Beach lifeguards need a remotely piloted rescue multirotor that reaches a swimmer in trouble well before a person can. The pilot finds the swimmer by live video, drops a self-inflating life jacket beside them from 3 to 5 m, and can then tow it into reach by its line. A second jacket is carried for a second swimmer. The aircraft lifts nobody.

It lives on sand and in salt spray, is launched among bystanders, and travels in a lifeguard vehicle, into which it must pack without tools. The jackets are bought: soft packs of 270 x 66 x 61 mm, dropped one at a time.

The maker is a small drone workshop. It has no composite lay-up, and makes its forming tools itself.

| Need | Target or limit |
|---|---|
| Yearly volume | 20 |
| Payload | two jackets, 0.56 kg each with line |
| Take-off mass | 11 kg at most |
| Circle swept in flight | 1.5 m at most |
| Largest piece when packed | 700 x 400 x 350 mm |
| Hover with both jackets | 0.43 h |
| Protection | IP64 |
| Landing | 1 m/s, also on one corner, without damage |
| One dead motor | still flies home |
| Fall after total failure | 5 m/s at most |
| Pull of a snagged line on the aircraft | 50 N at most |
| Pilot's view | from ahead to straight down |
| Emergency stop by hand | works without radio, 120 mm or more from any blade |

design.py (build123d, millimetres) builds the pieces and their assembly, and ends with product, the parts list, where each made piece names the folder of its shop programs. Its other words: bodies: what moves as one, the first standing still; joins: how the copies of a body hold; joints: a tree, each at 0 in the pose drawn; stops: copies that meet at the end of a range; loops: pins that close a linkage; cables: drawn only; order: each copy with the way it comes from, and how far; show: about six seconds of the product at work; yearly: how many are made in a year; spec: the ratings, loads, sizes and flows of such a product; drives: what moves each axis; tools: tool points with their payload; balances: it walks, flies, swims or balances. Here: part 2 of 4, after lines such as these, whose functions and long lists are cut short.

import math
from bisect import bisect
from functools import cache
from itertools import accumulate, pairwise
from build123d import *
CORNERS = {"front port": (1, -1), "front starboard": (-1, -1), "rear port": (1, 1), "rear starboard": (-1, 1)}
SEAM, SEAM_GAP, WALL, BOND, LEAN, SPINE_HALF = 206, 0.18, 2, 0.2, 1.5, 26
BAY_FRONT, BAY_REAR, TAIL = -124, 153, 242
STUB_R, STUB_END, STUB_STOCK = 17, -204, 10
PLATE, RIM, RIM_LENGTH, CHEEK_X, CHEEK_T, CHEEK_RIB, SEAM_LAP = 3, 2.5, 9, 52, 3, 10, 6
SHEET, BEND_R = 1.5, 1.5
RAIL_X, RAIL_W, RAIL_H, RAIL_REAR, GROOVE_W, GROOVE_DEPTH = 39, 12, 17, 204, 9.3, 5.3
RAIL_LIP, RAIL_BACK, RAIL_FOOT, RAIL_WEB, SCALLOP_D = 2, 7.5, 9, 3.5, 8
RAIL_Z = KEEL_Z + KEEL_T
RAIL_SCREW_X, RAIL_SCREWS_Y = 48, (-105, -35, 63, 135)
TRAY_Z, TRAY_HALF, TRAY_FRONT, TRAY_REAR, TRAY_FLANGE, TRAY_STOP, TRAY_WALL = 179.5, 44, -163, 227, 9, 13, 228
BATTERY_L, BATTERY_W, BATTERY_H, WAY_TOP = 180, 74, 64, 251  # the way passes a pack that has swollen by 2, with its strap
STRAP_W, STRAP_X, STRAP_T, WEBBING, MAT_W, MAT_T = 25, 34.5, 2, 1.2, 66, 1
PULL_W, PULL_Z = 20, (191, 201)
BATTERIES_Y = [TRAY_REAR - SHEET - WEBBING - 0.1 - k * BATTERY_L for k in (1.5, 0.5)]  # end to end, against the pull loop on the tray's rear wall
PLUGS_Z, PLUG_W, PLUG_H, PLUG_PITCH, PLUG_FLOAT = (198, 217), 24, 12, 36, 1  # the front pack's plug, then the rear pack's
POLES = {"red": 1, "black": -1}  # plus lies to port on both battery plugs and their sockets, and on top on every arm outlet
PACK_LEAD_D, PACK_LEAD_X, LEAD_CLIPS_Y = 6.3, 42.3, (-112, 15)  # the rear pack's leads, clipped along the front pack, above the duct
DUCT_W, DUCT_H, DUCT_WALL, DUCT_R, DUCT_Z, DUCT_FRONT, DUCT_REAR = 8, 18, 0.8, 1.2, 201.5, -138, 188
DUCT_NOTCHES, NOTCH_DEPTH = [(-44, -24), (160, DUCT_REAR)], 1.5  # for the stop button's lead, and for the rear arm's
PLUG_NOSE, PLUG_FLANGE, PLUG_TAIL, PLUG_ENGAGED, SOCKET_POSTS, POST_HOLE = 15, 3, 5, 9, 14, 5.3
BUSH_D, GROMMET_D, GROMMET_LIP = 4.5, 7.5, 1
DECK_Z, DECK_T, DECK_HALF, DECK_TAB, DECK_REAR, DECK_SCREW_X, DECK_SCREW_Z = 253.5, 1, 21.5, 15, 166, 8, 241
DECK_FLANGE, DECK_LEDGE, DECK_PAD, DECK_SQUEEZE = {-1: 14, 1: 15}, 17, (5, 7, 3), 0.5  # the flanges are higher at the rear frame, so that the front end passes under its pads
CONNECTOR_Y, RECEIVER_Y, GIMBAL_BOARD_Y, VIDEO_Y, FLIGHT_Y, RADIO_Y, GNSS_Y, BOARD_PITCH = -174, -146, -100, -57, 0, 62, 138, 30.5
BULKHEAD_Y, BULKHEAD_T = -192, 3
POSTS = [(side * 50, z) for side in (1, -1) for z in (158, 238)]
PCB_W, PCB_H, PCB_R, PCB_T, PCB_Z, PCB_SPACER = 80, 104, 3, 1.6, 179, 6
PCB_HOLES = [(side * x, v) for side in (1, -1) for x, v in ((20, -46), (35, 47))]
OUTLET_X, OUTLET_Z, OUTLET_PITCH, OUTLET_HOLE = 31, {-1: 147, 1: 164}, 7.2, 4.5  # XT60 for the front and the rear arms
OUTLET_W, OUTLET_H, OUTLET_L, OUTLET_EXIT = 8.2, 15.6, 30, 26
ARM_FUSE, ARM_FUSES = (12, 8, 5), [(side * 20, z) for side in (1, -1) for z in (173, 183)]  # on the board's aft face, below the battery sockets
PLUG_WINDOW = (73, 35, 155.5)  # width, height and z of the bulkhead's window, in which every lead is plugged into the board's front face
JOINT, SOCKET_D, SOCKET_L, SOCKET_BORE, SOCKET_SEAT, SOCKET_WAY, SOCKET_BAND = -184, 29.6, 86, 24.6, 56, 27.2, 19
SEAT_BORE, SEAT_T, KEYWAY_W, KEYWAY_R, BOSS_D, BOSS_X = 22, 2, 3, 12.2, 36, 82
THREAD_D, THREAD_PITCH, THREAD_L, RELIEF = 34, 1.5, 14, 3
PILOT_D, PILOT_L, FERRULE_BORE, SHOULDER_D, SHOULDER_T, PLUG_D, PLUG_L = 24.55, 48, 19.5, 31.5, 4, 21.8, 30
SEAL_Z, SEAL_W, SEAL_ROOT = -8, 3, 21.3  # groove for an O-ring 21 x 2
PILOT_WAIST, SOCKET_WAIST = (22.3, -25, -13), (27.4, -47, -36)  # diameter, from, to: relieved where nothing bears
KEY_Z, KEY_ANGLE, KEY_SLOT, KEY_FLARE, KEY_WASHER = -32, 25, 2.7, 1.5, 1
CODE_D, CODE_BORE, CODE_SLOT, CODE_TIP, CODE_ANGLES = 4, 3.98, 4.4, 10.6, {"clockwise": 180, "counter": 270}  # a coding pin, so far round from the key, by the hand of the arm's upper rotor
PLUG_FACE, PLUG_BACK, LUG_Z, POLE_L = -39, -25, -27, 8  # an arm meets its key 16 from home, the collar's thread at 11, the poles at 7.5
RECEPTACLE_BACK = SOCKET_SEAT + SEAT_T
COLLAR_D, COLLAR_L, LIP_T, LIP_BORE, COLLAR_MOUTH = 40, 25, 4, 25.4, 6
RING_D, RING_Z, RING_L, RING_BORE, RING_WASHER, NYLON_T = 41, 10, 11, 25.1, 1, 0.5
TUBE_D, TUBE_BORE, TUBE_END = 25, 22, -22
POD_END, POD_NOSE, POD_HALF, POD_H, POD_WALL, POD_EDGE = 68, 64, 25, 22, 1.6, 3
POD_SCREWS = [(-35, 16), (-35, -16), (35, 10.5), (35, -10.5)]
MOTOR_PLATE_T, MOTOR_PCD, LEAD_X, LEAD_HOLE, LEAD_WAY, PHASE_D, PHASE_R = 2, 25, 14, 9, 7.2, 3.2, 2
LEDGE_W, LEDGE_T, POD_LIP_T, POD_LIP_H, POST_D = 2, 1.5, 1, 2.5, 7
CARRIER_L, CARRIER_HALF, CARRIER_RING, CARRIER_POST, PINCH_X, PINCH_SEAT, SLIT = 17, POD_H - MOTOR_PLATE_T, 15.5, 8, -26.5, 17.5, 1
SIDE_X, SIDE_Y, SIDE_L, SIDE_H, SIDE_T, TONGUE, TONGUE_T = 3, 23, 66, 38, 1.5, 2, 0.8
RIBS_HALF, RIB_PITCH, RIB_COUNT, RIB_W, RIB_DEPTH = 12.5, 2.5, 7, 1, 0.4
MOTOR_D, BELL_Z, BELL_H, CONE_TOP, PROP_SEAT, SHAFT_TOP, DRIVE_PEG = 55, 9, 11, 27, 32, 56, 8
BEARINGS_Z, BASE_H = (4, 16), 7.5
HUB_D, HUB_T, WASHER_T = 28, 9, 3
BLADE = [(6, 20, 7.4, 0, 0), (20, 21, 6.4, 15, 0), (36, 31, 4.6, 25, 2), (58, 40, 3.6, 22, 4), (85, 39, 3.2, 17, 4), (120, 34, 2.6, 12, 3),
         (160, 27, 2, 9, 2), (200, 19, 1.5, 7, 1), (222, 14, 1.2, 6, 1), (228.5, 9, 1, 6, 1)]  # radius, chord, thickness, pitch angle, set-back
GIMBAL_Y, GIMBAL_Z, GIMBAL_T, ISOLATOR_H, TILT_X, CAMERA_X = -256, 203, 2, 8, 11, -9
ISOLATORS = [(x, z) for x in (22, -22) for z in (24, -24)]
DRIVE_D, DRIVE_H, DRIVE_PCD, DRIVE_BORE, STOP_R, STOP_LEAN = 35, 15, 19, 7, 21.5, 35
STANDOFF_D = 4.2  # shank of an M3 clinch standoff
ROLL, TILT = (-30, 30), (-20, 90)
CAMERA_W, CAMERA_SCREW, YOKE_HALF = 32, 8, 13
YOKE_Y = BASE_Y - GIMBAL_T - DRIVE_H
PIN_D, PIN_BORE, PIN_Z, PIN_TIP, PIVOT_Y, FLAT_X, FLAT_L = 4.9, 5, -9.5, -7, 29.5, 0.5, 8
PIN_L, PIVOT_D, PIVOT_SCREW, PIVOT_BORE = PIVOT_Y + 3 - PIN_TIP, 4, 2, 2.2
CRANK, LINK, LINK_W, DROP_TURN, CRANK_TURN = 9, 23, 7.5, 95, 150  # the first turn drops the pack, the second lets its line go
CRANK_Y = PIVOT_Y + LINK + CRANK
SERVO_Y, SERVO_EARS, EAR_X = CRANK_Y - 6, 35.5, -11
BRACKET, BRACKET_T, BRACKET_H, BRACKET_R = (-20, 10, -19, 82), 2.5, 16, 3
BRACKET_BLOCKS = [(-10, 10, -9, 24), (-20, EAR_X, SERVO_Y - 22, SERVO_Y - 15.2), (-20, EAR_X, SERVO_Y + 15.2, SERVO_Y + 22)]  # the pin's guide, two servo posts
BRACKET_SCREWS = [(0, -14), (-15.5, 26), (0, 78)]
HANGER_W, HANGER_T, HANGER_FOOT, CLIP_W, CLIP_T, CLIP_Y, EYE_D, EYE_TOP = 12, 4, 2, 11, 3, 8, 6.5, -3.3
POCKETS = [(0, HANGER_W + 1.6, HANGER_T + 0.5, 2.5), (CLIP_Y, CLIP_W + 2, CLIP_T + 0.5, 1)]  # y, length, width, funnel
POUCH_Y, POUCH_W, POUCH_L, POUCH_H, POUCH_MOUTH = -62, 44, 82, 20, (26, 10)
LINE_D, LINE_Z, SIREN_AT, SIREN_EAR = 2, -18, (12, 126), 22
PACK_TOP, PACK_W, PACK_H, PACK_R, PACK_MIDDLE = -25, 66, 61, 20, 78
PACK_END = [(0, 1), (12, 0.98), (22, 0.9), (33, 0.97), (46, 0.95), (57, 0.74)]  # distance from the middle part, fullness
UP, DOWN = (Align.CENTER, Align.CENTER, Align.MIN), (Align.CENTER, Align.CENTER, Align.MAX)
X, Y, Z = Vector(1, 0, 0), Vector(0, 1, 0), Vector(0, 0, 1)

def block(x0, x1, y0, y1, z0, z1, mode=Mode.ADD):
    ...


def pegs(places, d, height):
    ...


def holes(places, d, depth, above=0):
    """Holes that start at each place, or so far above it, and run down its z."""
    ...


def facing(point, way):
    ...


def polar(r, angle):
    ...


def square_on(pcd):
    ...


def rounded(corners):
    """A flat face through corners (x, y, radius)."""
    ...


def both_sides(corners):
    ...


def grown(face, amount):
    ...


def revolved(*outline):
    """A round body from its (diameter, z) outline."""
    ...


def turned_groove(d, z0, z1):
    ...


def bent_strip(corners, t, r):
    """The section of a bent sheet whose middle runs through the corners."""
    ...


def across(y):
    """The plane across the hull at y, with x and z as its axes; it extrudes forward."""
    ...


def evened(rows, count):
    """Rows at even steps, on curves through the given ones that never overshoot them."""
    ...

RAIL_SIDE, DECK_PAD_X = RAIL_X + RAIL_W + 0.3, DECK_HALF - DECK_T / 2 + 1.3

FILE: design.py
# Arms

SOCKET_OUTSIDE = [(SOCKET_D - 1.6, -SOCKET_L), (SOCKET_D, 0.8 - SOCKET_L), (SOCKET_D, -SOCKET_BAND), (THREAD_D, -SOCKET_BAND),
                  (THREAD_D, -THREAD_L - RELIEF), (31.5, -THREAD_L - RELIEF), (31.5, -THREAD_L), (THREAD_D, -THREAD_L), (THREAD_D, -1), (THREAD_D - 2, 0)]
SOCKET_INSIDE = [(SOCKET_BORE + 1.2, 0), (SOCKET_BORE, -1.6), (SOCKET_BORE, -SOCKET_SEAT), (SEAT_BORE, -SOCKET_SEAT), (SEAT_BORE, -RECEPTACLE_BACK),
                 (SOCKET_WAY, -RECEPTACLE_BACK), (SOCKET_WAY, -SOCKET_L)]
RING_SCREW_Z, CODE_END = RING_Z + RING_L / 2 - 0.5, KEY_Z + 0.5


def code_place(hand, r):
    return Rot(0, 0, CODE_ANGLES[hand]) * facing((r, 0, KEY_Z), X)


def socket(hand):
    """The receptacle rests on an inner lip; that lip's keyway and the key screw both lie toward +x. Its coding pin stops an arm of the other hand before the collar's thread
    meets, and is too thick for the key's slot."""
    with BuildPart() as part:
        add(revolved(*SOCKET_OUTSIDE, *SOCKET_INSIDE))
        turned_groove(*SOCKET_WAIST)
        block(0, KEYWAY_R, -KEYWAY_W / 2, KEYWAY_W / 2, -RECEPTACLE_BACK, -SOCKET_SEAT, Mode.SUBTRACT)
        holes([facing((STUB_R, 0, KEY_Z), X)], 2.5, 6)
        holes([code_place(hand, STUB_R)], CODE_BORE, 6)
    return part.part


def make_socket():
    return socket("clockwise")


def make_counter_socket():
    return socket("counter")


PILOT_OUTSIDE = [(PILOT_D - 1.6, -PILOT_L), (PILOT_D, 0.8 - PILOT_L), (PILOT_D, 0), (SHOULDER_D, 0)]
PLUG_OUTSIDE = [(SHOULDER_D, SHOULDER_T), (PLUG_D, SHOULDER_T), (PLUG_D, SHOULDER_T + PLUG_L - 0.5), (PLUG_D - 1, SHOULDER_T + PLUG_L)]


def ferrule(hand):
    """Bonded into the tube, and unpierced from its O-ring outward. Its key slot lies toward +x, is flared at the mouth, and ends as the seat of the plug's lug;
    a wider slot takes the coding pin."""
    with BuildPart() as part:
        add(revolved(*PILOT_OUTSIDE, *PLUG_OUTSIDE, (FERRULE_BORE, SHOULDER_T + PLUG_L), (FERRULE_BORE, -PILOT_L)))
        turned_groove(SEAL_ROOT, SEAL_Z - SEAL_W / 2, SEAL_Z + SEAL_W / 2)
        turned_groove(*PILOT_WAIST)
        for angle, width, end in ((0, KEY_SLOT, LUG_Z), (CODE_ANGLES[hand], CODE_SLOT, CODE_END)):
            with BuildSketch(Plane.YZ.rotated((0, 0, angle))):
                with Locations((0, -PILOT_L)):
                    SlotCenterToCenter(2 * (PILOT_L + end), width, rotation=90)
                    RegularPolygon(width / 2 + KEY_FLARE, 4)
            extrude(amount=15, mode=Mode.SUBTRACT)
    return part.part


def make_ferrule():
    return ferrule("clockwise")


def make_counter_ferrule():
    return ferrule("counter")


COLLAR_TOP = SHOULDER_T + LIP_T
COLLAR_OUTSIDE = [(COLLAR_D - 2, COLLAR_TOP - COLLAR_L), (COLLAR_D, COLLAR_TOP - COLLAR_L + 1), (COLLAR_D, COLLAR_TOP - 1), (COLLAR_D - 2, COLLAR_TOP)]
COLLAR_RELIEF, COLLAR_THREAD = 34.4, COLLAR_TOP - COLLAR_L + COLLAR_MOUTH


def make_collar():
    """Union nut M34 x 1.5; its mouth is bored clear of the socket, which leaves it 3 of take-up."""
    with BuildPart() as part:
        add(revolved(*COLLAR_OUTSIDE, (LIP_BORE, COLLAR_TOP), (LIP_BORE, SHOULDER_T), (COLLAR_RELIEF, SHOULDER_T), (COLLAR_RELIEF, 0), (THREAD_D, 0),
                     (THREAD_D, COLLAR_THREAD), (COLLAR_RELIEF, COLLAR_THREAD), (COLLAR_RELIEF, COLLAR_TOP - COLLAR_L)))
    return part.part


RING_OUTSIDE = [(RING_D - 2, RING_Z), (RING_D, RING_Z + 1), (RING_D, RING_Z + RING_L - 2.5), (RING_D - 5, RING_Z + RING_L)]


def make_stop_ring():
    """Squeezes an O-ring against the collar, which locks that by friction; unscrewed by hand, the collar backs against both and draws the arm out.
    Its screw ends in the tube's wall, over the bonded ferrule, so that no way leads inside."""
    with BuildPart() as part:
        add(revolved(*RING_OUTSIDE, (RING_BORE, RING_Z + RING_L), (RING_BORE, RING_Z)))
        holes([facing((RING_D / 2, 0, RING_SCREW_Z), X)], 3, 10)
    return part.part


def make_tube():
    with BuildPart() as part:
        with BuildSketch(Plane.XY.offset(SHOULDER_T)):
            Circle(TUBE_D / 2)
            Circle(TUBE_BORE / 2, mode=Mode.SUBTRACT)
        extrude(amount=TUBE_END - JOINT - SHOULDER_T)
        holes([facing((TUBE_D / 2, 0, z), X) for z in (RING_SCREW_Z, PINCH_X - JOINT)], 3.2, 4)
    return part.part


ARM_POLES = [(0, 4.5, 3.5), (0, -4.5, 3.5), (-6, 3, 1), (-6.5, 1, 1), (-6.5, -1, 1), (-6, -3, 1)]  # x, y, pin diameter: supply, two throttles, their ground, brake; they mate one way only


def make_arm_plug():
    """Its pins lie sheltered in the pilot; its lug, at the key slot's end, sets its angle and takes the mating force."""
    with BuildPart() as part:
        pegs([(0, 0, PLUG_FACE)], FERRULE_BORE - 0.2, PLUG_BACK - PLUG_FACE)
        pegs([facing((0, 0, LUG_Z), X)], KEY_SLOT - 0.05, PILOT_D / 2 - 0.5)
        for x, y, d in ARM_POLES:
            pegs([(x, y, PLUG_FACE - POLE_L)], d, POLE_L)
    return part.part


def make_arm_receptacle():
    """Its nose enters the pilot; its flange rests on the socket's lip, with a key in the keyway."""
    with BuildPart() as part:
        add(revolved((0, -RECEPTACLE_BACK), (SEAT_BORE - 0.2, -RECEPTACLE_BACK), (SEAT_BORE - 0.2, -SOCKET_SEAT), (SOCKET_BORE - 0.2, -SOCKET_SEAT), (SOCKET_BORE - 0.2, -PILOT_L - 3),
                     (FERRULE_BORE - 0.4, -PILOT_L - 3), (FERRULE_BORE - 0.4, PLUG_FACE - 1.3), (FERRULE_BORE - 2, PLUG_FACE - 0.5), (0, PLUG_FACE - 0.5)))
        block(0, KEYWAY_R - 0.2, 0.05 - KEYWAY_W / 2, KEYWAY_W / 2 - 0.05, -RECEPTACLE_BACK, -SOCKET_SEAT)
        for x, y, d in ARM_POLES:
            holes([(x, y, PLUG_FACE)], d, POLE_L + 1)
    return part.part


ARM_CORES = [(3.2, "red", -2.5, 2), (3.2, "black", -2.5, -2), (1.6, "white", -6, 0)]  # to one speed controller: diameter, colour, y and z of its pod


def make_tube_bung():
    """Grips the cores where they leave the tube, and keeps water out of it."""
    with BuildPart() as part:
        pegs([(0, 0, -5)], TUBE_BORE, 5)
        for d, _, y, z in ARM_CORES:
            holes([(y, z, 0), (-y, -z, 0)], d, 5)
    return part.part


CARRIER_SECTION = [(CARRIER_HALF, -CARRIER_HALF, 1), (CARRIER_HALF, CARRIER_HALF, 1), (CARRIER_HALF - CARRIER_POST, CARRIER_HALF, 0), (CARRIER_HALF - CARRIER_POST, CARRIER_RING, 3.5)]
CARRIER_SECTION = both_sides([(x, -y, r) for x, y, r in CARRIER_SECTION[:1:-1]] + CARRIER_SECTION)
CARRIER_SECTION[-3:-3] = [(-CARRIER_HALF, 8, 1), (-CARRIER_RING, 4, 5), (-CARRIER_RING, -4, 5), (-CARRIER_HALF, -8, 1)]  # a waist, opposite the slit
CARRIER_PLACE = Plane((TUBE_END, 0, 0), x_dir=Y, z_dir=X).location  # z = 0 at the tube's end, y up
CARRIER_SCREW_Z, CARRIER_PINCH_Z, CARRIER_STEP_Z, CARRIER_TAP = POD_SCREWS[0][0] - TUBE_END, PINCH_X - TUBE_END, -8.5, 9.5


def make_carrier():
    """A slit clamp on the tube's end; both motor plates bear on its posts, one of which is stepped for the pinch screw's head."""
    post = POD_SCREWS[0][1]
    with BuildPart() as part:
        with BuildSketch():
            add(rounded(CARRIER_SECTION))
            Circle(TUBE_D / 2, mode=Mode.SUBTRACT)
        extrude(amount=-CARRIER_L)
        chamfer(part.edges().filter_by(GeomType.CIRCLE).filter_by(lambda e: e.radius > 12).sort_by(Axis.Z)[0], 0.4)
        block(0, CARRIER_HALF, -SLIT / 2, SLIT / 2, -CARRIER_L, 0, Mode.SUBTRACT)
        block(0, CARRIER_HALF, PINCH_SEAT, CARRIER_HALF, CARRIER_STEP_Z, 0, Mode.SUBTRACT)
        holes([facing((x, way * CARRIER_HALF, CARRIER_SCREW_Z), Y * way) for x in (post, -post) for way in (1, -1)], 4, CARRIER_TAP)
        holes([facing((post, CARRIER_HALF, CARRIER_PINCH_Z), Y)], 3.4, CARRIER_HALF)
        holes([facing((post, 0, CARRIER_PINCH_Z), Y)], 3, CARRIER_HALF)
        holes([facing((0, CARRIER_RING, CARRIER_PINCH_Z), Y)], 3, 4)
    return part.part


def pod_body(inset):
    """The pod's outside, or its room: a side view with drooping ends, cut by a plan that narrows toward both."""
    end, tip, half, high = POD_END - inset, POD_NOSE - inset, POD_HALF - inset, POD_H - inset
    side = [(-end, -5, 0), (-end, high - 6.5, 0), (-50, high, 30), (51, high, 22), (tip, high - 8, 0), (tip, -5, 0)]
    plan = [(-end, half - 5, 0), (-44, half, 80), (50, half, 45), (tip, half - 4.5, 0)]
    with BuildPart() as part:
        with BuildSketch(Plane.XZ):
            add(rounded(side))
        extrude(amount=POD_HALF + 1, both=True)
        with BuildSketch():
            add(rounded(plan + [(x, -y, r) for x, y, r in plan[::-1]]))
        extrude(amount=POD_H + 1, both=True, mode=Mode.INTERSECT)
        if not inset:
            creases = [e for e in part.edges() if e.bounding_box().max.Z > 0 and (e.bounding_box().size.X > 1 or abs(e.center().X) > tip - 1)]
            fillet(creases, POD_EDGE)
    return part.part


def motor_plate_outline():
    (x0, y0), (x1, y1) = POD_SCREWS[0], POD_SCREWS[2]
    half = [(x0 - 5, y0 + 5, 5), (8, y0 + 5, 40), (x1 + 5, y1 + 4, 5)]
    return rounded(half + [(x, -y, r) for x, y, r in half[::-1]])


def make_pod_shell():
    """Upper and lower half alike, and outside the motors' load path: a motor plate lies flush in the roof, sealed on a ledge. Each side plate slides into
    grooves at the ends of its window, and a lip on one side of the seam laps into the other half."""
    x0, x1 = SIDE_X - SIDE_L / 2 - BOND, SIDE_X + SIDE_L / 2 + BOND
    plate, ledge = motor_plate_outline(), CARRIER_HALF - BOND / 2
    with BuildPart() as root:
        add(pod_body(POD_WALL / 2))
        block(-70, 70, 0.5, 30, 1, 1 + POD_LIP_H, Mode.INTERSECT)
    with BuildPart() as lip:
        add(pod_body(POD_WALL + BOND))
        block(-70, 70, 0.5, 30, -POD_LIP_H, 1, Mode.INTERSECT)
        add(root.part)
        add(pod_body(POD_WALL + BOND + POD_LIP_T), mode=Mode.SUBTRACT)
        block(x0 - 8, x1 + 5, 0, 30, -6, 6, Mode.SUBTRACT)
        block(-70, 0, 0, TUBE_D / 2 + 1, -6, 6, Mode.SUBTRACT)
    with BuildPart() as part:
        add(pod_body(0))
        add(pod_body(POD_WALL), mode=Mode.SUBTRACT)
        with BuildSketch(Plane.XY.offset(ledge - LEDGE_T)):
            add(grown(plate, LEDGE_W + 0.6))
        extrude(amount=LEDGE_T + 0.8)
        for side in (1, -1):
            for x, way in ((x0, -1), (x1, 1)):
                block(x, x + way * (TONGUE + 1.5), side * (SIDE_Y - 1.5), side * (SIDE_Y + 1), 0, POD_H - POD_WALL + 0.5)
            block(x0, x1, side * (SIDE_Y - BOND), side * 30, -6, SIDE_H / 2 + BOND, Mode.SUBTRACT)
            block(x0 - TONGUE, x1 + TONGUE, side * (SIDE_Y - BOND), side * (SIDE_Y + TONGUE_T + BOND), -6, SIDE_H / 2 + BOND, Mode.SUBTRACT)
        block(-70, 70, -30, 30, -6, BOND, Mode.SUBTRACT)
        add(lip.part)
        holes([facing((-POD_END, 0, 0), -X)], TUBE_D + 2 * BOND, 5)
        with BuildSketch(Plane.XY.offset(ledge)):
            add(grown(plate, BOND))
        extrude(amount=POD_H, mode=Mode.SUBTRACT)
        with BuildSketch(Plane.XY.offset(CARRIER_HALF + BOND)):
            add(grown(plate, -LEDGE_W))
            with Locations(*POD_SCREWS[2:]):
                Circle(POST_D / 2 + BOND)
            with Locations(*[(TUBE_END - CARRIER_L / 2, y) for _, y in POD_SCREWS[:2]]):
                Rectangle(CARRIER_L + 2 * BOND, CARRIER_POST + 2 * BOND)
        extrude(amount=-4, mode=Mode.SUBTRACT)
    return part.part


def make_motor_plate():
    """Screwed metal to metal on the carrier and the posts."""
    with BuildPart() as part:
        with BuildSketch():
            add(motor_plate_outline())
        extrude(amount=MOTOR_PLATE_T)
        holes([(x, y, MOTOR_PLATE_T) for x, y in POD_SCREWS], 4.5, MOTOR_PLATE_T)
        holes([(x, y, MOTOR_PLATE_T) for x, y in square_on(MOTOR_PCD)], 3.4, MOTOR_PLATE_T)
        holes([(LEAD_X, 0, MOTOR_PLATE_T)], LEAD_HOLE, MOTOR_PLATE_T)
    return part.part


def side_ribs():
    """Middle lines of the side plate's grooves, about the motor's axis: rings, arcs where the band clips them, the band's two borders, and a cross."""
    lines = [Edge.make_line((x, -SIDE_H / 2 + 1.5), (x, SIDE_H / 2 - 1.5)) for x in (RIBS_HALF + 1.5, 0, -RIBS_HALF - 1.5)]
    lines.append(Edge.make_line((-RIBS_HALF - 1.5, 0), (RIBS_HALF + 1.5, 0)))
    for r in (RIB_PITCH * (k + 1) for k in range(RIB_COUNT)):
        start = math.degrees(math.acos(min(RIBS_HALF / r, 1)))
        lines += [Edge.make_circle(r, start_angle=start + turn, end_angle=180 - start + turn) for turn in (0, 180)] if start else [Edge.make_circle(r)]
    return lines


def make_side_plate():
    """Cools the speed controller that is bonded to its back."""
    with BuildPart() as part:
        block(SIDE_X - SIDE_L / 2, SIDE_X + SIDE_L / 2, -SIDE_H / 2, SIDE_H / 2, 0, SIDE_T)
        block(SIDE_X - SIDE_L / 2 - TONGUE, SIDE_X + SIDE_L / 2 + TONGUE, -SIDE_H / 2, SIDE_H / 2, 0, TONGUE_T)
        with BuildSketch(Plane.XY.offset(SIDE_T)):
            for line in side_ribs():
                if line.is_closed:
                    add(Face(Wire.make_circle(line.radius + RIB_W / 2), [Wire.make_circle(line.radius - RIB_W / 2)]))
                else:
                    SlotArc(line, RIB_W)
        extrude(amount=-RIB_DEPTH, mode=Mode.SUBTRACT)
    return part.part


def make_spacer(d, bore, length):
    with BuildPart() as part:
        with BuildSketch():
            Circle(d / 2)
            Circle(bore / 2, mode=Mode.SUBTRACT)
        extrude(amount=length)
    return part.part


def make_grommet(length):
    with BuildPart() as part:
        add(revolved((LEAD_WAY, -0.8), (LEAD_HOLE + 2, -0.8), (LEAD_HOLE + 2, 0), (LEAD_HOLE, 0), (LEAD_HOLE, length), (LEAD_WAY, length)))
    return part.part


PHASES = [polar(PHASE_R, angle) for angle in (0, 120, 240)]


def make_lead_grommet():
    """One tight hole for each phase; potted with the leads in."""
    with BuildPart() as part:
        add(revolved((0, -1), (LEAD_HOLE + 2, -1), (LEAD_HOLE + 2, 0), (LEAD_HOLE, 0), (LEAD_HOLE, MOTOR_PLATE_T), (0, MOTOR_PLATE_T)))
        holes([(x, y, MOTOR_PLATE_T) for y, x in PHASES], PHASE_D, MOTOR_PLATE_T + 1)
    return part.part


def make_speed_controller():
    with BuildPart() as part:
        with BuildSketch():
            RectangleRounded(40, 24, 2)
        extrude(amount=-7)
    return part.part

def make_motor_base():
    """Mounting face: four M3 on a 25 circle. The tube holds two 695 bearings."""
    low, high = BEARINGS_Z
    with BuildPart() as part:
        add(revolved((13, 0), (37, 0), (38, 0.5), (38, BASE_H - 2), (33, BASE_H), (17, BASE_H), (17, high + 4), (13, high + 4), (13, high), (11.5, high), (11.5, low + 4), (13, low + 4)))
        holes([(x, y, BASE_H) for x, y in square_on(MOTOR_PCD)], 3, BASE_H)
        holes([(LEAD_X, 0, BASE_H)], LEAD_WAY + 0.2, BASE_H)
    return part.part


def make_motor_stator():
    """Twelve wound teeth."""
    with BuildPart() as part:
        with BuildSketch(Plane.XY.offset(BELL_Z - 1)):
            Circle(15)
            with PolarLocations(19.2, 12):
                RectangleRounded(10, 7, 1.5)
            Circle(8.5, mode=Mode.SUBTRACT)
        extrude(amount=BELL_H + 1)
    return part.part


def make_motor_magnets():
    with BuildPart() as part:
        with BuildSketch(Plane.XY.offset(BELL_Z + 1)):
            Circle(MOTOR_D / 2 - 1.2)
            Circle(MOTOR_D / 2 - 2.7, mode=Mode.SUBTRACT)
            with PolarLocations(MOTOR_D / 2 - 3, 14):
                Rectangle(3, 1.6, mode=Mode.SUBTRACT)
        extrude(amount=BELL_H - 2)
    return part.part


def make_motor_bell():
    """Flux ring, spoked cone, shaft, and the propeller's seat with two drive pegs and an M6 stud."""
    top, low = BELL_Z + BELL_H, BEARINGS_Z[0]
    with BuildPart() as part:
        add(revolved((MOTOR_D - 2.4, BELL_Z), (MOTOR_D, BELL_Z), (MOTOR_D, top), (MOTOR_D - 2, top + 1), (24, CONE_TOP), (21, CONE_TOP + 1), (21, PROP_SEAT), (6, PROP_SEAT),
                     (6, SHAFT_TOP - 0.8), (4.6, SHAFT_TOP), (0, SHAFT_TOP), (0, low - 1.2), (7, low - 1.2), (7, low), (5, low), (5, top), (7, top), (7, CONE_TOP - 3), (24, CONE_TOP - 2.5), (MOTOR_D - 2.4, top - 0.5)))
        with BuildSketch(Plane.XY.offset(top - 2)):
            with PolarLocations(0, 6):
                add(rounded([(13.5, 3.5, 1.5), (13.5, -3.5, 1.5), (23.5, -9, 2), (23.5, 9, 2)]))
        extrude(amount=CONE_TOP, mode=Mode.SUBTRACT)
        pegs([(0, y, PROP_SEAT) for y in (DRIVE_PEG, -DRIVE_PEG)], 3, 4)
    return part.part


@cache
def make_counter_propeller():
    """Two twisted carbon blades, 18 x 6.1 inch, that turn against the clock, seen from above."""
    with BuildPart() as blade:
        for r, chord, thickness, angle, back in evened(BLADE, 22):
            with BuildSketch(Plane.YZ.offset(r)):
                with Locations((-back, r / 110)):
                    Ellipse(chord / 2, thickness / 2, rotation=angle)
        loft()
    with BuildPart() as part:
        Cylinder(HUB_D / 2, HUB_T, rotation=(0, 0, 90))
        with PolarLocations(0, 2):
            add(blade.part)
        Hole(3.05)
        with Locations((0, DRIVE_PEG), (0, -DRIVE_PEG)):
            Hole(1.55)
    return part.part


def make_clockwise_propeller():
    with BuildPart() as part:
        add(make_counter_propeller().mirror(Plane.XZ))
    return part.part


def make_cone_washer():
    with BuildPart() as part:
        add(revolved((6.2, 0), (20, 0), (20, 1), (12, WASHER_T), (6.2, WASHER_T)))
    return part.part


# Batteries and avionics

def rail_screws_along(side):
    return [side * (y - RAIL_Y) for y in RAIL_SCREWS_Y]


RAIL_FRONT = BAY_FRONT - PLATE - 2
RAIL_Y, RAIL_L = (RAIL_FRONT + RAIL_REAR) / 2, RAIL_REAR - RAIL_FRONT
RAIL_HOLES_Y = sorted({*rail_screws_along(1), *rail_screws_along(-1)})

SCALLOPS = [(a + 8, b - 8) for a, b in pairwise([-RAIL_L / 2 - 16, *RAIL_HOLES_Y, RAIL_L / 2 + 16])]


def make_rail():
    """Drilled for either side; its foot is scalloped between the screws."""
    floor = TRAY_Z - RAIL_Z
    with BuildPart() as part:
        block(0, RAIL_W, -RAIL_L / 2, RAIL_L / 2, 0, RAIL_H)
        block(0, GROOVE_DEPTH, -RAIL_L / 2, RAIL_L / 2, floor, floor + GROOVE_W, Mode.SUBTRACT)
        block(0, RAIL_LIP, -RAIL_L / 2, RAIL_L / 2, floor, RAIL_H, Mode.SUBTRACT)
        block(RAIL_BACK, RAIL_W, -RAIL_L / 2, RAIL_L / 2, RAIL_FOOT, RAIL_H, Mode.SUBTRACT)
        with BuildSketch(Plane.XY.offset(RAIL_WEB)):
            for a, b in SCALLOPS:
                with Locations((RAIL_BACK + SCALLOP_D / 2, (a + b) / 2)):
                    SlotCenterToCenter(b - a, SCALLOP_D, rotation=90)
        extrude(amount=RAIL_FOOT, mode=Mode.SUBTRACT)
        holes([(RAIL_SCREW_X - RAIL_X, y, RAIL_FOOT) for y in RAIL_HOLES_Y], 2.3, RAIL_FOOT)
    return part.part


DUCT_X = RAIL_SIDE - BOND / 2 - DUCT_W / 2


def make_duct():
    """Holds one side's fixed leads out of the tray's way, and off the edges of frames and spar. +x is outboard; it is notched for either side."""
    with BuildPart() as part:
        with BuildSketch(across(DUCT_REAR)):
            RectangleRounded(DUCT_W, DUCT_H, DUCT_R)
            RectangleRounded(DUCT_W - 2 * DUCT_WALL, DUCT_H - 2 * DUCT_WALL, DUCT_R - DUCT_WALL, mode=Mode.SUBTRACT)
        extrude(amount=DUCT_REAR - DUCT_FRONT)
        for front, rear in DUCT_NOTCHES:
            block(DUCT_W / 2 - NOTCH_DEPTH, DUCT_W, front, rear, -DUCT_H, DUCT_H, Mode.SUBTRACT)
    return part.part


def plug_screws(y):
    return [facing((x, y, z), -Y) for z in PLUGS_Z for x in (PLUG_PITCH / 2, -PLUG_PITCH / 2)]


def make_tray():
    """A channel whose flanges run in the rails, until their raised ends meet the rails' lips; the front wall carries the plugs, the rear wall the pull loop."""
    z, t, flat, front, rear = TRAY_Z + SHEET / 2, SHEET / 2, TRAY_HALF - SHEET - BEND_R, TRAY_FRONT + 32, TRAY_REAR - 10
    plan = [(24, TRAY_FRONT - 1, 0), (24, TRAY_FRONT + 10, 3), (flat - 3, TRAY_FRONT + 20, 5), (flat - 3, rear, 0), (30, rear, 3), (30, TRAY_REAR + 1, 0)]
    top, stop = TRAY_Z + TRAY_FLANGE, RAIL_REAR + 0.05
    with BuildPart() as channel:
        with BuildSketch(across(rear)):
            add(bent_strip([(t - TRAY_HALF, top + 10), (t - TRAY_HALF, z), (TRAY_HALF - t, z), (TRAY_HALF - t, top + 10)], SHEET, BEND_R))
        extrude(amount=rear - front)
        with BuildSketch(Plane.YZ):
            add(rounded([(front, TRAY_Z - 1, 0), (rear, TRAY_Z - 1, 0), (rear, TRAY_Z + TRAY_STOP, 3), (stop, TRAY_Z + TRAY_STOP, 0), (stop, top, 0), (front, top, 3)]))
        extrude(amount=TRAY_HALF + 1, both=True, mode=Mode.INTERSECT)
    with BuildPart() as part:
        with BuildSketch(Plane.YZ):
            add(bent_strip([(TRAY_FRONT + t, TRAY_WALL), (TRAY_FRONT + t, z), (TRAY_REAR - t, z), (TRAY_REAR - t, TRAY_WALL)], SHEET, BEND_R))
        extrude(amount=TRAY_HALF, both=True)
        with BuildSketch():
            add(rounded(both_sides(plan)))
        extrude(amount=240, mode=Mode.INTERSECT)
        add(channel.part)
        with BuildSketch(Plane.XY.offset(TRAY_Z)):
            with Locations(*[(0, y) for y in BATTERIES_Y]):
                with GridLocations(0, 92, 1, 2):
                    RectangleRounded(56, 68, 8)
                SlotOverall(50, 12)
                with GridLocations(2 * STRAP_X, 0, 2, 1):
                    SlotOverall(STRAP_W + 4, STRAP_T + 1.5, rotation=90)
        extrude(amount=SHEET, mode=Mode.SUBTRACT)
        with BuildSketch(across(TRAY_REAR)):
            with Locations(*[(0, z) for z in PULL_Z]):
                SlotOverall(PULL_W + 3, 2.5)
        extrude(amount=SHEET, mode=Mode.SUBTRACT)
        with BuildSketch(across(TRAY_FRONT)):
            with Locations(*[(0, z) for z in PLUGS_Z]):
                RectangleRounded(PLUG_W + 2 * PLUG_FLOAT, PLUG_H + 2 * PLUG_FLOAT, 1)
        extrude(amount=-SHEET, mode=Mode.SUBTRACT)
        holes(plug_screws(TRAY_FRONT), 3.4, SHEET)
    return part.part


def make_pull_loop():
    """Webbing, sewn shut through the tray's rear wall, and stuck to that wall's inside. It lies folded under the hatch, and opens to a finger loop of 30 outside the transom."""
    (low, high), inside, aft = PULL_Z, TRAY_REAR - SHEET - WEBBING / 2, TRAY_REAR + WEBBING / 2 + 0.2
    with BuildPart() as part:
        with BuildSketch(Plane.YZ):
            middle = rounded([(inside, low, 1), (aft + 11, low, 5), (aft + 11, TRAY_WALL + 5, 5), (aft, TRAY_WALL + 5, 5), (aft, high, 1), (inside, high, 1)])
            add(grown(middle, WEBBING / 2))
            add(grown(middle, -WEBBING / 2), mode=Mode.SUBTRACT)
        extrude(amount=PULL_W / 2, both=True)
    return part.part


def make_battery():
    with BuildPart() as part:
        Box(BATTERY_W, BATTERY_L, BATTERY_H, align=UP)
        fillet(part.edges().filter_by(Axis.Y), 3)
    return part.part


def make_lead_clip():
    """x points away from the pack's side."""
    middle, way_in = PACK_LEAD_X - BATTERY_W / 2, PACK_LEAD_D - 2
    with BuildPart() as part:
        with BuildSketch(Plane.XZ):
            with Locations((middle, 0)):
                SlotCenterToCenter(PACK_LEAD_D + 0.1, PACK_LEAD_D + 2, rotation=90)
            with Locations((middle / 2, 0)):
                Rectangle(middle, PACK_LEAD_D)
            with Locations((middle, 0)):
                SlotCenterToCenter(PACK_LEAD_D + 0.1, PACK_LEAD_D + 0.1, rotation=90, mode=Mode.SUBTRACT)
            with Locations((middle + PACK_LEAD_D / 2, 0)):
                Rectangle(PACK_LEAD_D, way_in, mode=Mode.SUBTRACT)
        extrude(amount=4, both=True)
        block(0, 1, -9, 9, -7, 7)
    return part.part


def make_battery_mat():
    with BuildPart() as part:
        Box(MAT_W, 2 * BATTERY_L - 4, MAT_T, align=UP)
    return part.part


def make_battery_strap():
    """Round the battery and, through the slots, under the tray; it laps on the starboard side."""
    with BuildPart() as part:
        with BuildSketch(Plane.XZ):
            for more, mode in ((STRAP_T, Mode.ADD), (0, Mode.SUBTRACT)):
                with Locations((0, BATTERY_H / 2)):
                    RectangleRounded(BATTERY_W + 2 * more, BATTERY_H + 2 * more, 3 + more, mode=mode)
                Rectangle(2 * STRAP_X - STRAP_T + 2 * more, 2 * (MAT_T + SHEET + more), mode=mode)
            with Locations((-BATTERY_W / 2 - 1.5 * STRAP_T, BATTERY_H / 2 + 3)):
                Rectangle(STRAP_T, 40)
        extrude(amount=STRAP_W / 2, both=True)
    return part.part


PLUG_Y = TRAY_FRONT + SHEET + GROMMET_LIP  # front face of a plug's flange
PCB_FACE = BULKHEAD_Y + PCB_SPACER + PCB_T


def make_battery_plug():
    """Each pack's own; it floats on two grommets behind the tray's wall, so that the rails and not its socket carry the tray. z points forward."""
    with BuildPart() as part:
        block(-PLUG_PITCH / 2 - 5.5, PLUG_PITCH / 2 + 5.5, -PLUG_H / 2, PLUG_H / 2, -PLUG_FLANGE, 0)
        block(-PLUG_W / 2, PLUG_W / 2, -PLUG_H / 2, PLUG_H / 2, -PLUG_FLANGE - PLUG_TAIL, PLUG_NOSE)
        chamfer(part.faces().sort_by(Axis.Z)[-1].edges(), 1)
        block(-1.2, 1.2, PLUG_H / 2 - 1.5, PLUG_H / 2, PLUG_NOSE - PLUG_ENGAGED - 2, PLUG_NOSE, Mode.SUBTRACT)
        holes([(x, 0, 0) for x in (PLUG_PITCH / 2, -PLUG_PITCH / 2)], GROMMET_D, PLUG_FLANGE)
    return part.part


def make_plug_grommet():
    lip, back = GROMMET_D + 2, -GROMMET_LIP - PLUG_FLANGE
    with BuildPart() as part:
        add(revolved((BUSH_D, 0), (lip, 0), (lip, -GROMMET_LIP), (GROMMET_D, -GROMMET_LIP), (GROMMET_D, back), (lip, back), (lip, back - GROMMET_LIP), (BUSH_D, back - GROMMET_LIP)))
    return part.part


BUSH_L = PLUG_FLANGE + 2 * GROMMET_LIP


def make_plug_nut():
    """A flanged bush: its screw clamps it to the wall, and leaves the grommet free."""
    with BuildPart() as part:
        add(revolved((3, 0), (BUSH_D, 0), (BUSH_D, -BUSH_L), (GROMMET_D + 1.5, -BUSH_L), (GROMMET_D + 1.5, -BUSH_L - 1), (3, -BUSH_L - 1)))
    return part.part


def make_battery_socket():
    """z points aft from the power board; with the tray on its stops, the plug's nose is 1 clear of the floor."""
    tip = PLUG_Y - PLUG_NOSE - PCB_FACE
    with BuildPart() as part:
        block(-PLUG_W / 2 - 2, PLUG_W / 2 + 2, -PLUG_H / 2 - 2, PLUG_H / 2 + 2, 0, tip + PLUG_ENGAGED)
        block(-PLUG_W / 2 - 0.2, PLUG_W / 2 + 0.2, -PLUG_H / 2 - 0.2, PLUG_H / 2 + 0.2, tip - 1, tip + PLUG_ENGAGED, Mode.SUBTRACT)
        chamfer(part.faces().sort_by(Axis.Z)[-1].inner_wires()[0].edges(), 1)
        block(-1, 1, PLUG_H / 2 - 1.3, PLUG_H / 2 + 1, tip - 1, tip + PLUG_ENGAGED - 2)
        pegs([(x, 0, -PCB_T - 1.5) for x in (SOCKET_POSTS / 2, -SOCKET_POSTS / 2)], POST_HOLE - 0.3, PCB_T + 1.5)
    return part.part


PCB_PLACE = Plane((0, BULKHEAD_Y + PCB_SPACER, PCB_Z), x_dir=-X, z_dir=Y).location  # parts face aft, y up


def make_power_board():
    with BuildPart() as part:
        with BuildSketch():
            RectangleRounded(PCB_W, PCB_H, PCB_R)
            with Locations(*PCB_HOLES):
                Circle(1.6, mode=Mode.SUBTRACT)
            with Locations(*[(0, z - PCB_Z) for z in PLUGS_Z]), GridLocations(SOCKET_POSTS, 0, 2, 1):
                Circle(POST_HOLE / 2, mode=Mode.SUBTRACT)
            with Locations(*[(side * OUTLET_X, OUTLET_Z[end] - PCB_Z) for side, end in CORNERS.values()]), GridLocations(0, OUTLET_PITCH, 1, 2):
                Circle(OUTLET_HOLE / 2, mode=Mode.SUBTRACT)
        extrude(amount=PCB_T)
    return part.part


def make_arm_fuse():
    with BuildPart() as part:
        Box(*ARM_FUSE, align=UP)
    return part.part


def make_arm_outlet():
    """XT60: the board's socket, and on it the lead's plug, whose cores leave at the side. z points forward from the board."""
    with BuildPart() as part:
        with BuildSketch():
            RectangleRounded(OUTLET_W, OUTLET_H, 1)
        extrude(amount=OUTLET_L)
        chamfer(part.faces().sort_by(Axis.Z)[-1].edges(), 0.6)
        pegs([(0, pole * OUTLET_PITCH / 2, -PCB_T - 1) for pole in POLES.values()], OUTLET_HOLE - 0.2, PCB_T + 1)
    return part.part


DECK_SCREWS = [(x, DECK_SCREW_Z) for x in (DECK_SCREW_X, -DECK_SCREW_X)]
BOARD_SCREWS = [(x, PCB_Z + v) for x, v in PCB_HOLES]
BULKHEAD_TAPPED = [(x, GIMBAL_Z + z) for x, z in ISOLATORS]


def make_board_standoff():
    """With dome and gimbal off, the board's plugs and these screws are undone from the front; the board then tilts aft and comes out along the battery way, above the rails."""
    with BuildPart() as part:
        with BuildSketch():
            RegularPolygon(2.75, 6, major_radius=False)
        extrude(amount=-PCB_SPACER)
        pegs([(0, 0, 0)], 3, 6)
        holes([facing((0, 0, -PCB_SPACER), -Z)], 3, 4.5)
    return part.part


def make_bulkhead():
    """Ties the front arm bosses together and carries the power board and the gimbal; drawn in x and z, forward from its back."""
    outline = [(26, 128, 5), (42.5, 135, 6), (42.5, 151, 3), (56, 153, 4), (56, 163, 4), (42.5, 165, 3), (42.5, 176, 10), (40, 184, 10), (40, 228, 4), (56, 232, 5), (55, 246, 5)]
    with BuildPart() as part:
        with BuildSketch():
            add(rounded(both_sides(outline)))
            with Locations((0, PLUG_WINDOW[2])):
                RectangleRounded(*PLUG_WINDOW[:2], 3, mode=Mode.SUBTRACT)
            with Locations((0, GIMBAL_Z)):
                RectangleRounded(62, 38, 6, mode=Mode.SUBTRACT)
            with Locations(*POSTS, *DECK_SCREWS, *BOARD_SCREWS):
                Circle(1.7, mode=Mode.SUBTRACT)
            with Locations(*BULKHEAD_TAPPED):
                Circle(1.5, mode=Mode.SUBTRACT)
        extrude(amount=BULKHEAD_T)
    return part.part


DECK_TOP = DECK_Z + DECK_T
DECK_STANDOFFS = [Pos(x, y0 + y, DECK_Z) for y0 in (GIMBAL_BOARD_Y, VIDEO_Y) for x, y in square_on(BOARD_PITCH * math.sqrt(2))]


def make_deck():
    """A channel, stiff to over 200 Hz, above the blades' beat. It slides in from the tail, its flanges ramp under the frames' pads, and its tab is screwed to the bulkhead."""
    t, front, (low, high) = DECK_T / 2, BAY_FRONT - RIM_LENGTH - 8, (DECK_Z + DECK_FLANGE[end] for end in (-1, 1))
    side = [(front, DECK_Z - 1, 0), (DECK_REAR, DECK_Z - 1, 0), (DECK_REAR, high, 3), (BAY_REAR - 3, high, 0), (BAY_REAR - 11, low, 0), (front + 7, low, 0), (front, low - 2, 2)]
    with BuildPart() as part:
        with BuildSketch(across(DECK_REAR)):
            add(bent_strip([(t - DECK_HALF, high + 1), (t - DECK_HALF, DECK_Z + t), (DECK_HALF - t, DECK_Z + t), (DECK_HALF - t, high + 1)], DECK_T, DECK_T))
        extrude(amount=DECK_REAR - front)
        with BuildSketch(Plane.YZ):
            add(rounded(side))
        extrude(amount=DECK_HALF + 1, both=True, mode=Mode.INTERSECT)
        with BuildSketch(Plane.YZ):
            add(bent_strip([(BULKHEAD_Y + t, DECK_SCREW_Z - 6), (BULKHEAD_Y + t, DECK_Z + t), (front + 1, DECK_Z + t)], DECK_T, DECK_T))
        extrude(amount=DECK_TAB, both=True)
        with BuildSketch(Plane.XY.offset(DECK_Z)):
            with Locations((0, GIMBAL_BOARD_Y), (0, VIDEO_Y), (0, 100)):
                RectangleRounded(18, 30, 6)
        extrude(amount=DECK_T, mode=Mode.SUBTRACT)
        holes(DECK_STANDOFFS, STANDOFF_D, 0, above=DECK_T)
        holes([facing((x, BULKHEAD_Y, z), -Y) for x, z in DECK_SCREWS], 4.2, DECK_T)
    return part.part


def make_deck_pad():
    with BuildPart() as part:
        Box(*DECK_PAD, align=DOWN)
    return part.part


def make_aerial(width, length):
    """A flat dipole; it stands upright on plastic, below the batteries, and sees the shore all round."""
    with BuildPart() as part:
        with BuildSketch():
            RectangleRounded(width, length, 1)
        extrude(amount=1)
    return part.part


def make_module(width, length, height):
    """A cased unit."""
    with BuildPart() as part:
        with BuildSketch():
            RectangleRounded(width, length, 3)
        extrude(amount=height)
        chamfer(part.faces().sort_by(Axis.Z)[-1].edges(), 1)
    return part.part


def make_small_board():
    """Holes on the 30.5 square of flight electronics."""
    with BuildPart() as part:
        with BuildSketch():
            RectangleRounded(37, 37, 3)
            with GridLocations(BOARD_PITCH, BOARD_PITCH, 2, 2):
                Circle(1.6, mode=Mode.SUBTRACT)
        extrude(amount=1.6)
        block(-11, 11, -17, 17, 1.6, 8)
    return part.part


def make_gel_pad():
    with BuildPart() as part:
        Box(8, 8, 3, align=UP)
    return part.part


# Gimbal

def make_isolator():
    with BuildPart() as part:
        add(revolved((0, -4), (3, -4), (3, 0), (8, 0), (8, 1.5), (6.5, 4), (8, 6.5), (8, ISOLATOR_H), (3, ISOLATOR_H), (3, 3.5), (0, 3.5)))
    return part.part


def make_gimbal_base():
    with BuildPart() as part:
        with BuildSketch():
            RectangleRounded(54, 58, 5)
            Circle(LEAD_HOLE / 2, mode=Mode.SUBTRACT)
            with Locations(*ISOLATORS):
                Circle(1.7, mode=Mode.SUBTRACT)
            with Locations(*square_on(DRIVE_PCD)):
                Circle(1.4, mode=Mode.SUBTRACT)
            with Locations((0, -STOP_R)):
                Circle(STANDOFF_D / 2, mode=Mode.SUBTRACT)
        extrude(amount=GIMBAL_T)
    return part.part


def make_drive_stator():
    with BuildPart() as part:
        add(revolved((DRIVE_BORE + 2, 0), (DRIVE_D - 1, 0), (DRIVE_D - 1, 4.6), (29, 4.6), (29, 10), (DRIVE_BORE + 2, 10)))
        holes([facing((x, y, 0), -Z) for x, y in square_on(DRIVE_PCD)], 2.5, 4)
    return part.part


def make_drive_rotor():
    with BuildPart() as part:
        add(revolved((DRIVE_BORE, 1), (DRIVE_BORE + 1.95, 1), (DRIVE_BORE + 1.95, 10.3), (30, 10.3), (30, 5), (DRIVE_D, 5), (DRIVE_D, DRIVE_H - 1), (DRIVE_D - 2, DRIVE_H), (DRIVE_BORE, DRIVE_H)))
        holes([(x, y, DRIVE_H) for x, y in square_on(DRIVE_PCD)], 2.5, 4)
    return part.part


def drive_face(stop_middle=None, stop_span=0):
    """What a gimbal motor's face needs in a plate: its screws, the cable's hole, and the stop pin's curved slot."""
    with BuildSketch() as sketch:
        Circle(LEAD_HOLE / 2)
        with Locations(*square_on(DRIVE_PCD)):
            Circle(1.4)
        if stop_span:
            SlotArc(Edge.make_circle(STOP_R, start_angle=stop_middle - stop_span / 2, end_angle=stop_middle + stop_span / 2), STANDOFF_D + 0.6)
    return sketch.sketch


YOKE_X = TILT_X + DRIVE_H
TILT_STOP = polar(STOP_R, 90 + STOP_LEAN)


def make_yoke():
    t = GIMBAL_T / 2
    with BuildPart() as part:
        with BuildSketch():
            add(bent_strip([(0, YOKE_Y - t), (YOKE_X + t, YOKE_Y - t), (YOKE_X + t, 0)], GIMBAL_T, GIMBAL_T))
        extrude(amount=YOKE_HALF, both=True)
        with BuildSketch(across(YOKE_Y)):
            add(rounded([(-17, YOKE_HALF, 8), (-17, -26.5, 8), (17, -26.5, 8), (17, YOKE_HALF, 0)]))
        extrude(amount=GIMBAL_T)
        with BuildSketch(across(YOKE_Y)):
            add(drive_face(270, ROLL[1] - ROLL[0]))
        extrude(amount=GIMBAL_T, mode=Mode.SUBTRACT)
        with BuildSketch(Plane.YZ.offset(YOKE_X)):
            add(rounded([(12, YOKE_HALF, 0), (-19, 26.5, 6), (-15, -YOKE_HALF, 8), (12, -YOKE_HALF, 0)]))
        extrude(amount=GIMBAL_T)
        with BuildSketch(Plane.YZ.offset(YOKE_X)):
            add(drive_face())
            with Locations(TILT_STOP):
                Circle(STANDOFF_D / 2)
        extrude(amount=GIMBAL_T, mode=Mode.SUBTRACT)
    return part.part


CAMERA_SCREWS = [facing((CAMERA_X, y, -CAMERA_W / 2 - SHEET), -Z) for y in (CAMERA_SCREW, -CAMERA_SCREW)]


def make_cradle():
    x, z = TILT_X - SHEET / 2, -(CAMERA_W + SHEET) / 2
    with BuildPart() as part:
        with BuildSketch(Plane.XZ):
            add(bent_strip([(CAMERA_X - 12, z), (x, z), (x, 0)], SHEET, BEND_R))
        extrude(amount=14, both=True)
        with BuildSketch(Plane.YZ.offset(TILT_X)):
            Circle(STOP_R + 4.5)
            Polygon((14, -8), (30, 14), (30, 30), (-30, 30), (-30, 14), (-14, -8), align=None, mode=Mode.INTERSECT)
        extrude(amount=-SHEET)
        with BuildSketch(Plane.YZ.offset(TILT_X)):
            add(drive_face(90 + STOP_LEAN - (TILT[0] + TILT[1]) / 2, TILT[1] - TILT[0]))
        extrude(amount=-SHEET, mode=Mode.SUBTRACT)
        holes(CAMERA_SCREWS, 2.8, SHEET)
    return part.part


def make_camera():
    with BuildPart() as part:
        block(CAMERA_X - CAMERA_W / 2, CAMERA_X + CAMERA_W / 2, -14, 20, -CAMERA_W / 2, CAMERA_W / 2)
        fillet(part.edges().filter_by(Axis.Y), 2)
        add(revolved((0, 0), (22, 0), (22, 5), (26, 7), (26, 14), (21, 14), (18, 12), (0, 13)).moved(facing((CAMERA_X, -14, 0), -Y)))
        holes(CAMERA_SCREWS, 2.5, 6.5)
    return part.part


# Jacket release

SERVO_SCREWS = [facing((EAR_X + 2, SERVO_Y + way * SERVO_EARS / 2, PIN_Z), X) for way in (1, -1)]
EYE_Z = PIN_Z + (PIN_D - EYE_D) / 2


def make_release_bracket():
    """The pin crosses two funnelled pockets, the hanger's and then the line clip's; their floor stops a pack with both eyes in line with it."""
    _, _, front, rear = BRACKET_BLOCKS[0]
    with BuildPart() as part:
        block(*BRACKET, 0, -BRACKET_T)
        fillet(part.edges().filter_by(Axis.Z), BRACKET_R)
        for island in BRACKET_BLOCKS:
            block(*island, -BRACKET_T, -BRACKET_H)
        for y, length, width, funnel in POCKETS:
            with BuildSketch(Plane.XY.offset(-BRACKET_T)):
                with Locations((0, y)):
                    RectangleRounded(length, width, 1.5)
            extrude(amount=BRACKET_T - BRACKET_H, mode=Mode.SUBTRACT)
            chamfer(part.edges(Select.LAST).group_by(Axis.Z)[0], funnel)
        holes([facing((0, front, PIN_Z), -Y)], PIN_BORE, rear - front)
        holes(SERVO_SCREWS, 1.7, 11)
        holes([(x, y, 0) for x, y in BRACKET_SCREWS], 3.4, BRACKET_T)
    return part.part


PIN_OUTSIDE = [(PIN_D - 2, 0), (PIN_D, 1.5), (PIN_D, PIN_L - 0.3), (PIN_D - 0.6, PIN_L)]
PIN_HOLE = facing((FLAT_X, 0, PIVOT_Y - PIN_TIP), X)


def make_release_pin():
    with BuildPart() as part:
        add(revolved((0, 0), *PIN_OUTSIDE, (0, PIN_L)))
        block(FLAT_X, 5, -5, 5, PIN_L - FLAT_L, PIN_L, Mode.SUBTRACT)
        holes([PIN_HOLE], PIVOT_SCREW, 4)
    return part.part


PIVOT_L = SHEET + 1
PIVOT_OUTSIDE = [(PIVOT_D - 0.35, 0), (PIVOT_D - 0.05, 0.15), (PIVOT_D - 0.05, SHEET + 0.2), (5.5, SHEET + 0.2), (5.5, PIVOT_L)]


def make_pivot():
    """A flanged bush that its screw clamps; the link turns on it."""
    with BuildPart() as part:
        add(revolved((PIVOT_BORE, 0), *PIVOT_OUTSIDE, (PIVOT_BORE, PIVOT_L)))
    return part.part


def make_link():
    with BuildPart() as part:
        with BuildSketch():
            SlotCenterToCenter(LINK, LINK_W)
            with GridLocations(LINK, 0, 2, 1):
                Circle(PIVOT_D / 2, mode=Mode.SUBTRACT)
        extrude(amount=SHEET)
    return part.part


def make_servo():
    with BuildPart() as part:
        block(-32, -4.5, SERVO_Y - 14.75, SERVO_Y + 14.75, PIN_Z - 7, PIN_Z + 7)
        fillet(part.edges().filter_by(Axis.X), 1)
        block(EAR_X, EAR_X + 2, SERVO_Y - 20.5, SERVO_Y + 20.5, PIN_Z - 6, PIN_Z + 6)
        pegs([facing((-4.5, CRANK_Y, PIN_Z), X)], 11, 1.5)
        holes([facing((-3, CRANK_Y, PIN_Z), X)], 5.95, 7)
        holes(SERVO_SCREWS, 2.4, 2)
    return part.part


def make_servo_horn():
    """Splined to the output shaft; at rest it points along the link, at dead centre."""
    with BuildPart() as part:
        with BuildSketch(Plane.YZ.offset(FLAT_X)):
            with Locations((CRANK_Y, PIN_Z)):
                Circle(4.5)
                SlotCenterPoint((-CRANK / 2, 0), (0, 0), 6)
        extrude(amount=-3)
        pegs([facing((-9.9, CRANK_Y, PIN_Z), X)], 5.9, 8)
        holes([facing((FLAT_X, CRANK_Y - CRANK, PIN_Z), X)], PIVOT_SCREW, 3)
    return part.part


HANGER_Z = PACK_TOP + WEBBING


def make_hanger():
    """A spear that stands on a sewn-on foot, with a seat that holds the line's clip upright beside it; the bay's walls guide a pack to within the funnel's reach."""
    half, top = HANGER_W / 2, HANGER_Z + HANGER_FOOT
    with BuildPart() as part:
        with BuildSketch(Plane.XZ):
            add(rounded(both_sides([(half, top, 0), (half, EYE_Z + 2.5, 4), (2.5, EYE_TOP, 0)])))
            with Locations((0, EYE_Z)):
                Circle(EYE_D / 2, mode=Mode.SUBTRACT)
        extrude(amount=HANGER_T / 2, both=True)
        chamfer(part.faces().sort_by(Axis.Z)[-1].edges().filter_by(Axis.X), 1.3)
        with BuildSketch(Plane.XY.offset(HANGER_Z)):
            RectangleRounded(26, STRAP_W, 3)
            with GridLocations(21, 6, 2, 4):
                Circle(1, mode=Mode.SUBTRACT)
        extrude(amount=HANGER_FOOT)
        block(-CLIP_W / 2 - 2, CLIP_W / 2 + 2, CLIP_Y - 3.4, CLIP_Y + 3.4, top, LINE_Z - 2)
        block(-CLIP_W / 2 - 0.2, CLIP_W / 2 + 0.2, CLIP_Y - CLIP_T / 2 - 0.2, CLIP_Y + CLIP_T / 2 + 0.2, HANGER_Z + 1, LINE_Z, Mode.SUBTRACT)
    return part.part


PACK_Z = PACK_TOP - PACK_H / 2
CYLINDER = [(0, 0), (14, 2), (22, 7), (25, 14), (25, 104), (20, 114), (12.7, 120), (12.7, 130), (0, 130)]  # 33 g of CO2, neck 1/2-20
CYLINDER_PLACE = facing((0, -76, PACK_Z), Y)


def make_gas_cylinder():
    with BuildPart() as part:
        add(revolved(*CYLINDER))
    return part.part


def make_inflator():
    with BuildPart() as part:
        add(revolved((12.7, 121), (22, 121), (22, 150), (26, 152), (26, 180), (0, 180), (0, 130), (12.7, 130)))
    return part.part


def make_jacket():
    """The folded bladder in its cover."""
    with BuildPart() as part:
        with BuildSketch(Plane.XZ):
            with Locations((0, PACK_Z)):
                RectangleRounded(PACK_W, PACK_H, PACK_R)
        extrude(amount=PACK_MIDDLE, both=True)
        for end in (1, -1):
            for distance, full in evened(PACK_END, 20):
                with BuildSketch(across(end * (PACK_MIDDLE + distance))):
                    with Locations((0, PACK_Z)):
                        RectangleRounded(PACK_W * full, PACK_H * full, PACK_R * full)
            loft()
        holes([CYLINDER_PLACE * Pos(0, 0, 180)], 26, 180)
    return part.part


def make_sling():
    """A belly pad, a strap that carries the hanger, and a tongue for the line's pouch."""
    with BuildPart() as part:
        with BuildSketch(Plane.XZ):
            with Locations((0, PACK_Z)):
                RectangleRounded(PACK_W + 2 * WEBBING, PACK_H + 2 * WEBBING, PACK_R + WEBBING)
                RectangleRounded(PACK_W, PACK_H, PACK_R, mode=Mode.SUBTRACT)
        extrude(amount=PACK_MIDDLE, both=True)
        with BuildSketch(Plane.YZ):
            low, hem = PACK_TOP - PACK_H - 2, PACK_TOP - PACK_H + 13
            add(rounded(both_sides([(PACK_MIDDLE - 1, low, 0), (PACK_MIDDLE - 12, hem, 12), (STRAP_W / 2, hem, 0), (STRAP_W / 2, 0, 0)])))
        extrude(amount=PACK_W, both=True, mode=Mode.INTERSECT)
        block(-STRAP_W / 2, STRAP_W / 2, -PACK_MIDDLE, 0, PACK_TOP, HANGER_Z)
    return part.part


def make_clip():
    """The line's upper end and its weak link: it hangs on the pin, and parts at 40 N."""
    with BuildPart() as part:
        with BuildSketch(across(CLIP_Y)):
            add(rounded(both_sides([(CLIP_W / 2, HANGER_Z + 1, 0.5), (CLIP_W / 2, EYE_Z + CLIP_W / 2, 5)])))
            for z, d in ((EYE_Z, EYE_D), (LINE_Z, 3)):
                with Locations((0, z)):
                    Circle(d / 2, mode=Mode.SUBTRACT)
        extrude(amount=CLIP_T / 2, both=True)
    return part.part


def make_line_pouch():
    """Sewn on the sling. It holds 60 cm3, and the line is 25, so that it lies loosely flaked, and runs out of the mouth as the pack falls."""
    with BuildPart() as part:
        Box(POUCH_W, POUCH_L, POUCH_H, align=UP)
        fillet(part.edges().filter_by(Axis.Y).group_by(Axis.Z)[-1], 5)
        offset(amount=-1, openings=part.faces().sort_by(Axis.Y)[-1])
        with BuildSketch(across(POUCH_L / 2)):
            with Locations((0, POUCH_H / 2)):
                RectangleRounded(POUCH_W - 1, POUCH_H - 1, 4.5)
            with Locations((0, 1 + POUCH_MOUTH[1] / 2)):
                RectangleRounded(*POUCH_MOUTH, 3, mode=Mode.SUBTRACT)
        extrude(amount=1)
    return part.part


def make_siren():
    with BuildPart() as part:
        with BuildSketch():
            SlotCenterToCenter(2 * SIREN_EAR, 8)
        extrude(amount=-2.5)
        add(revolved((0, 0), (36, 0), (36, -15), (33, -18), (26, -18), (10, -10), (0, -10)))
        holes([(x, 0, 0) for x in (SIREN_EAR, -SIREN_EAR)], 3.4, 2.5)
    return part.part

# Standard parts

def screw(d, length, head, height, key, top):
    """A screw with a head that narrows to top, and a hexagon socket."""
    with BuildPart() as part:
        with BuildSketch(Plane.XZ):
            with BuildLine():
                side = 0.15 * height if top < 0.8 * head else 0.9 * height
                Polyline((top / 2, height), (0, height), (0, -length), (0.38 * d, -length), (d / 2, 0.12 * d - length), (d / 2, 0), (head / 2, 0), (head / 2, side))
                RadiusArc((head / 2, side), (top / 2, height), -0.7 * head)
            make_face()
        revolve()
        with BuildSketch(Plane.XY.offset(height)):
            RegularPolygon(key / 2, 6, major_radius=False)
        extrude(amount=-0.55 * height, mode=Mode.SUBTRACT)
    return part.part


def button_screw(d, length):
    """ISO 7380."""
    return screw(d, length, 1.9 * d, 0.55 * d, d / 2 + 0.5, 0.9 * d)


def cap_screw(length):
    """ISO 4762, M4."""
    return screw(4, length, 7, 4, 3, 6.3)


def dome_screw(length):
    """M4, with a high domed head."""
    return screw(4, length, 8, 4, 2.5, 4.4)


def pan_screw(d, length, head, height, point):
    """ISO 7045, or a tapping screw with its point."""
    with BuildPart() as part:
        add(revolved((0, -length), (d - 0.95 * point, -length), (d, point - length), (d, 0), (head, 0), (head, height / 2), (0.6 * head, height), (0, height)))
        with Locations((0, 0, height)), PolarLocations(0, 2, angular_range=180):
            Box(head / 2, head / 9, height, mode=Mode.SUBTRACT)
    return part.part


def lock_nut(d, flats, body, height):
    """ISO 10511."""
    corner, bevel = 1.16 * flats, 0.062 * flats
    with BuildPart() as part:
        with BuildSketch():
            RegularPolygon(flats / 2, 6, major_radius=False)
        extrude(amount=height)
        add(revolved((d, 0), (flats, 0), (corner, bevel), (corner, body - bevel), (0.94 * flats, body), (0.8 * flats, height), (d, height)), mode=Mode.INTERSECT)
    return part.part


def clinch_nut(d, shank, body, height):
    return revolved((d, -0.9), (shank, -0.9), (shank, 0), (body, 0), (body, height), (d, height))


def insert(d, length):
    return revolved((d, 0), (d + 1, 0), (d + 1, -length), (d, -length))
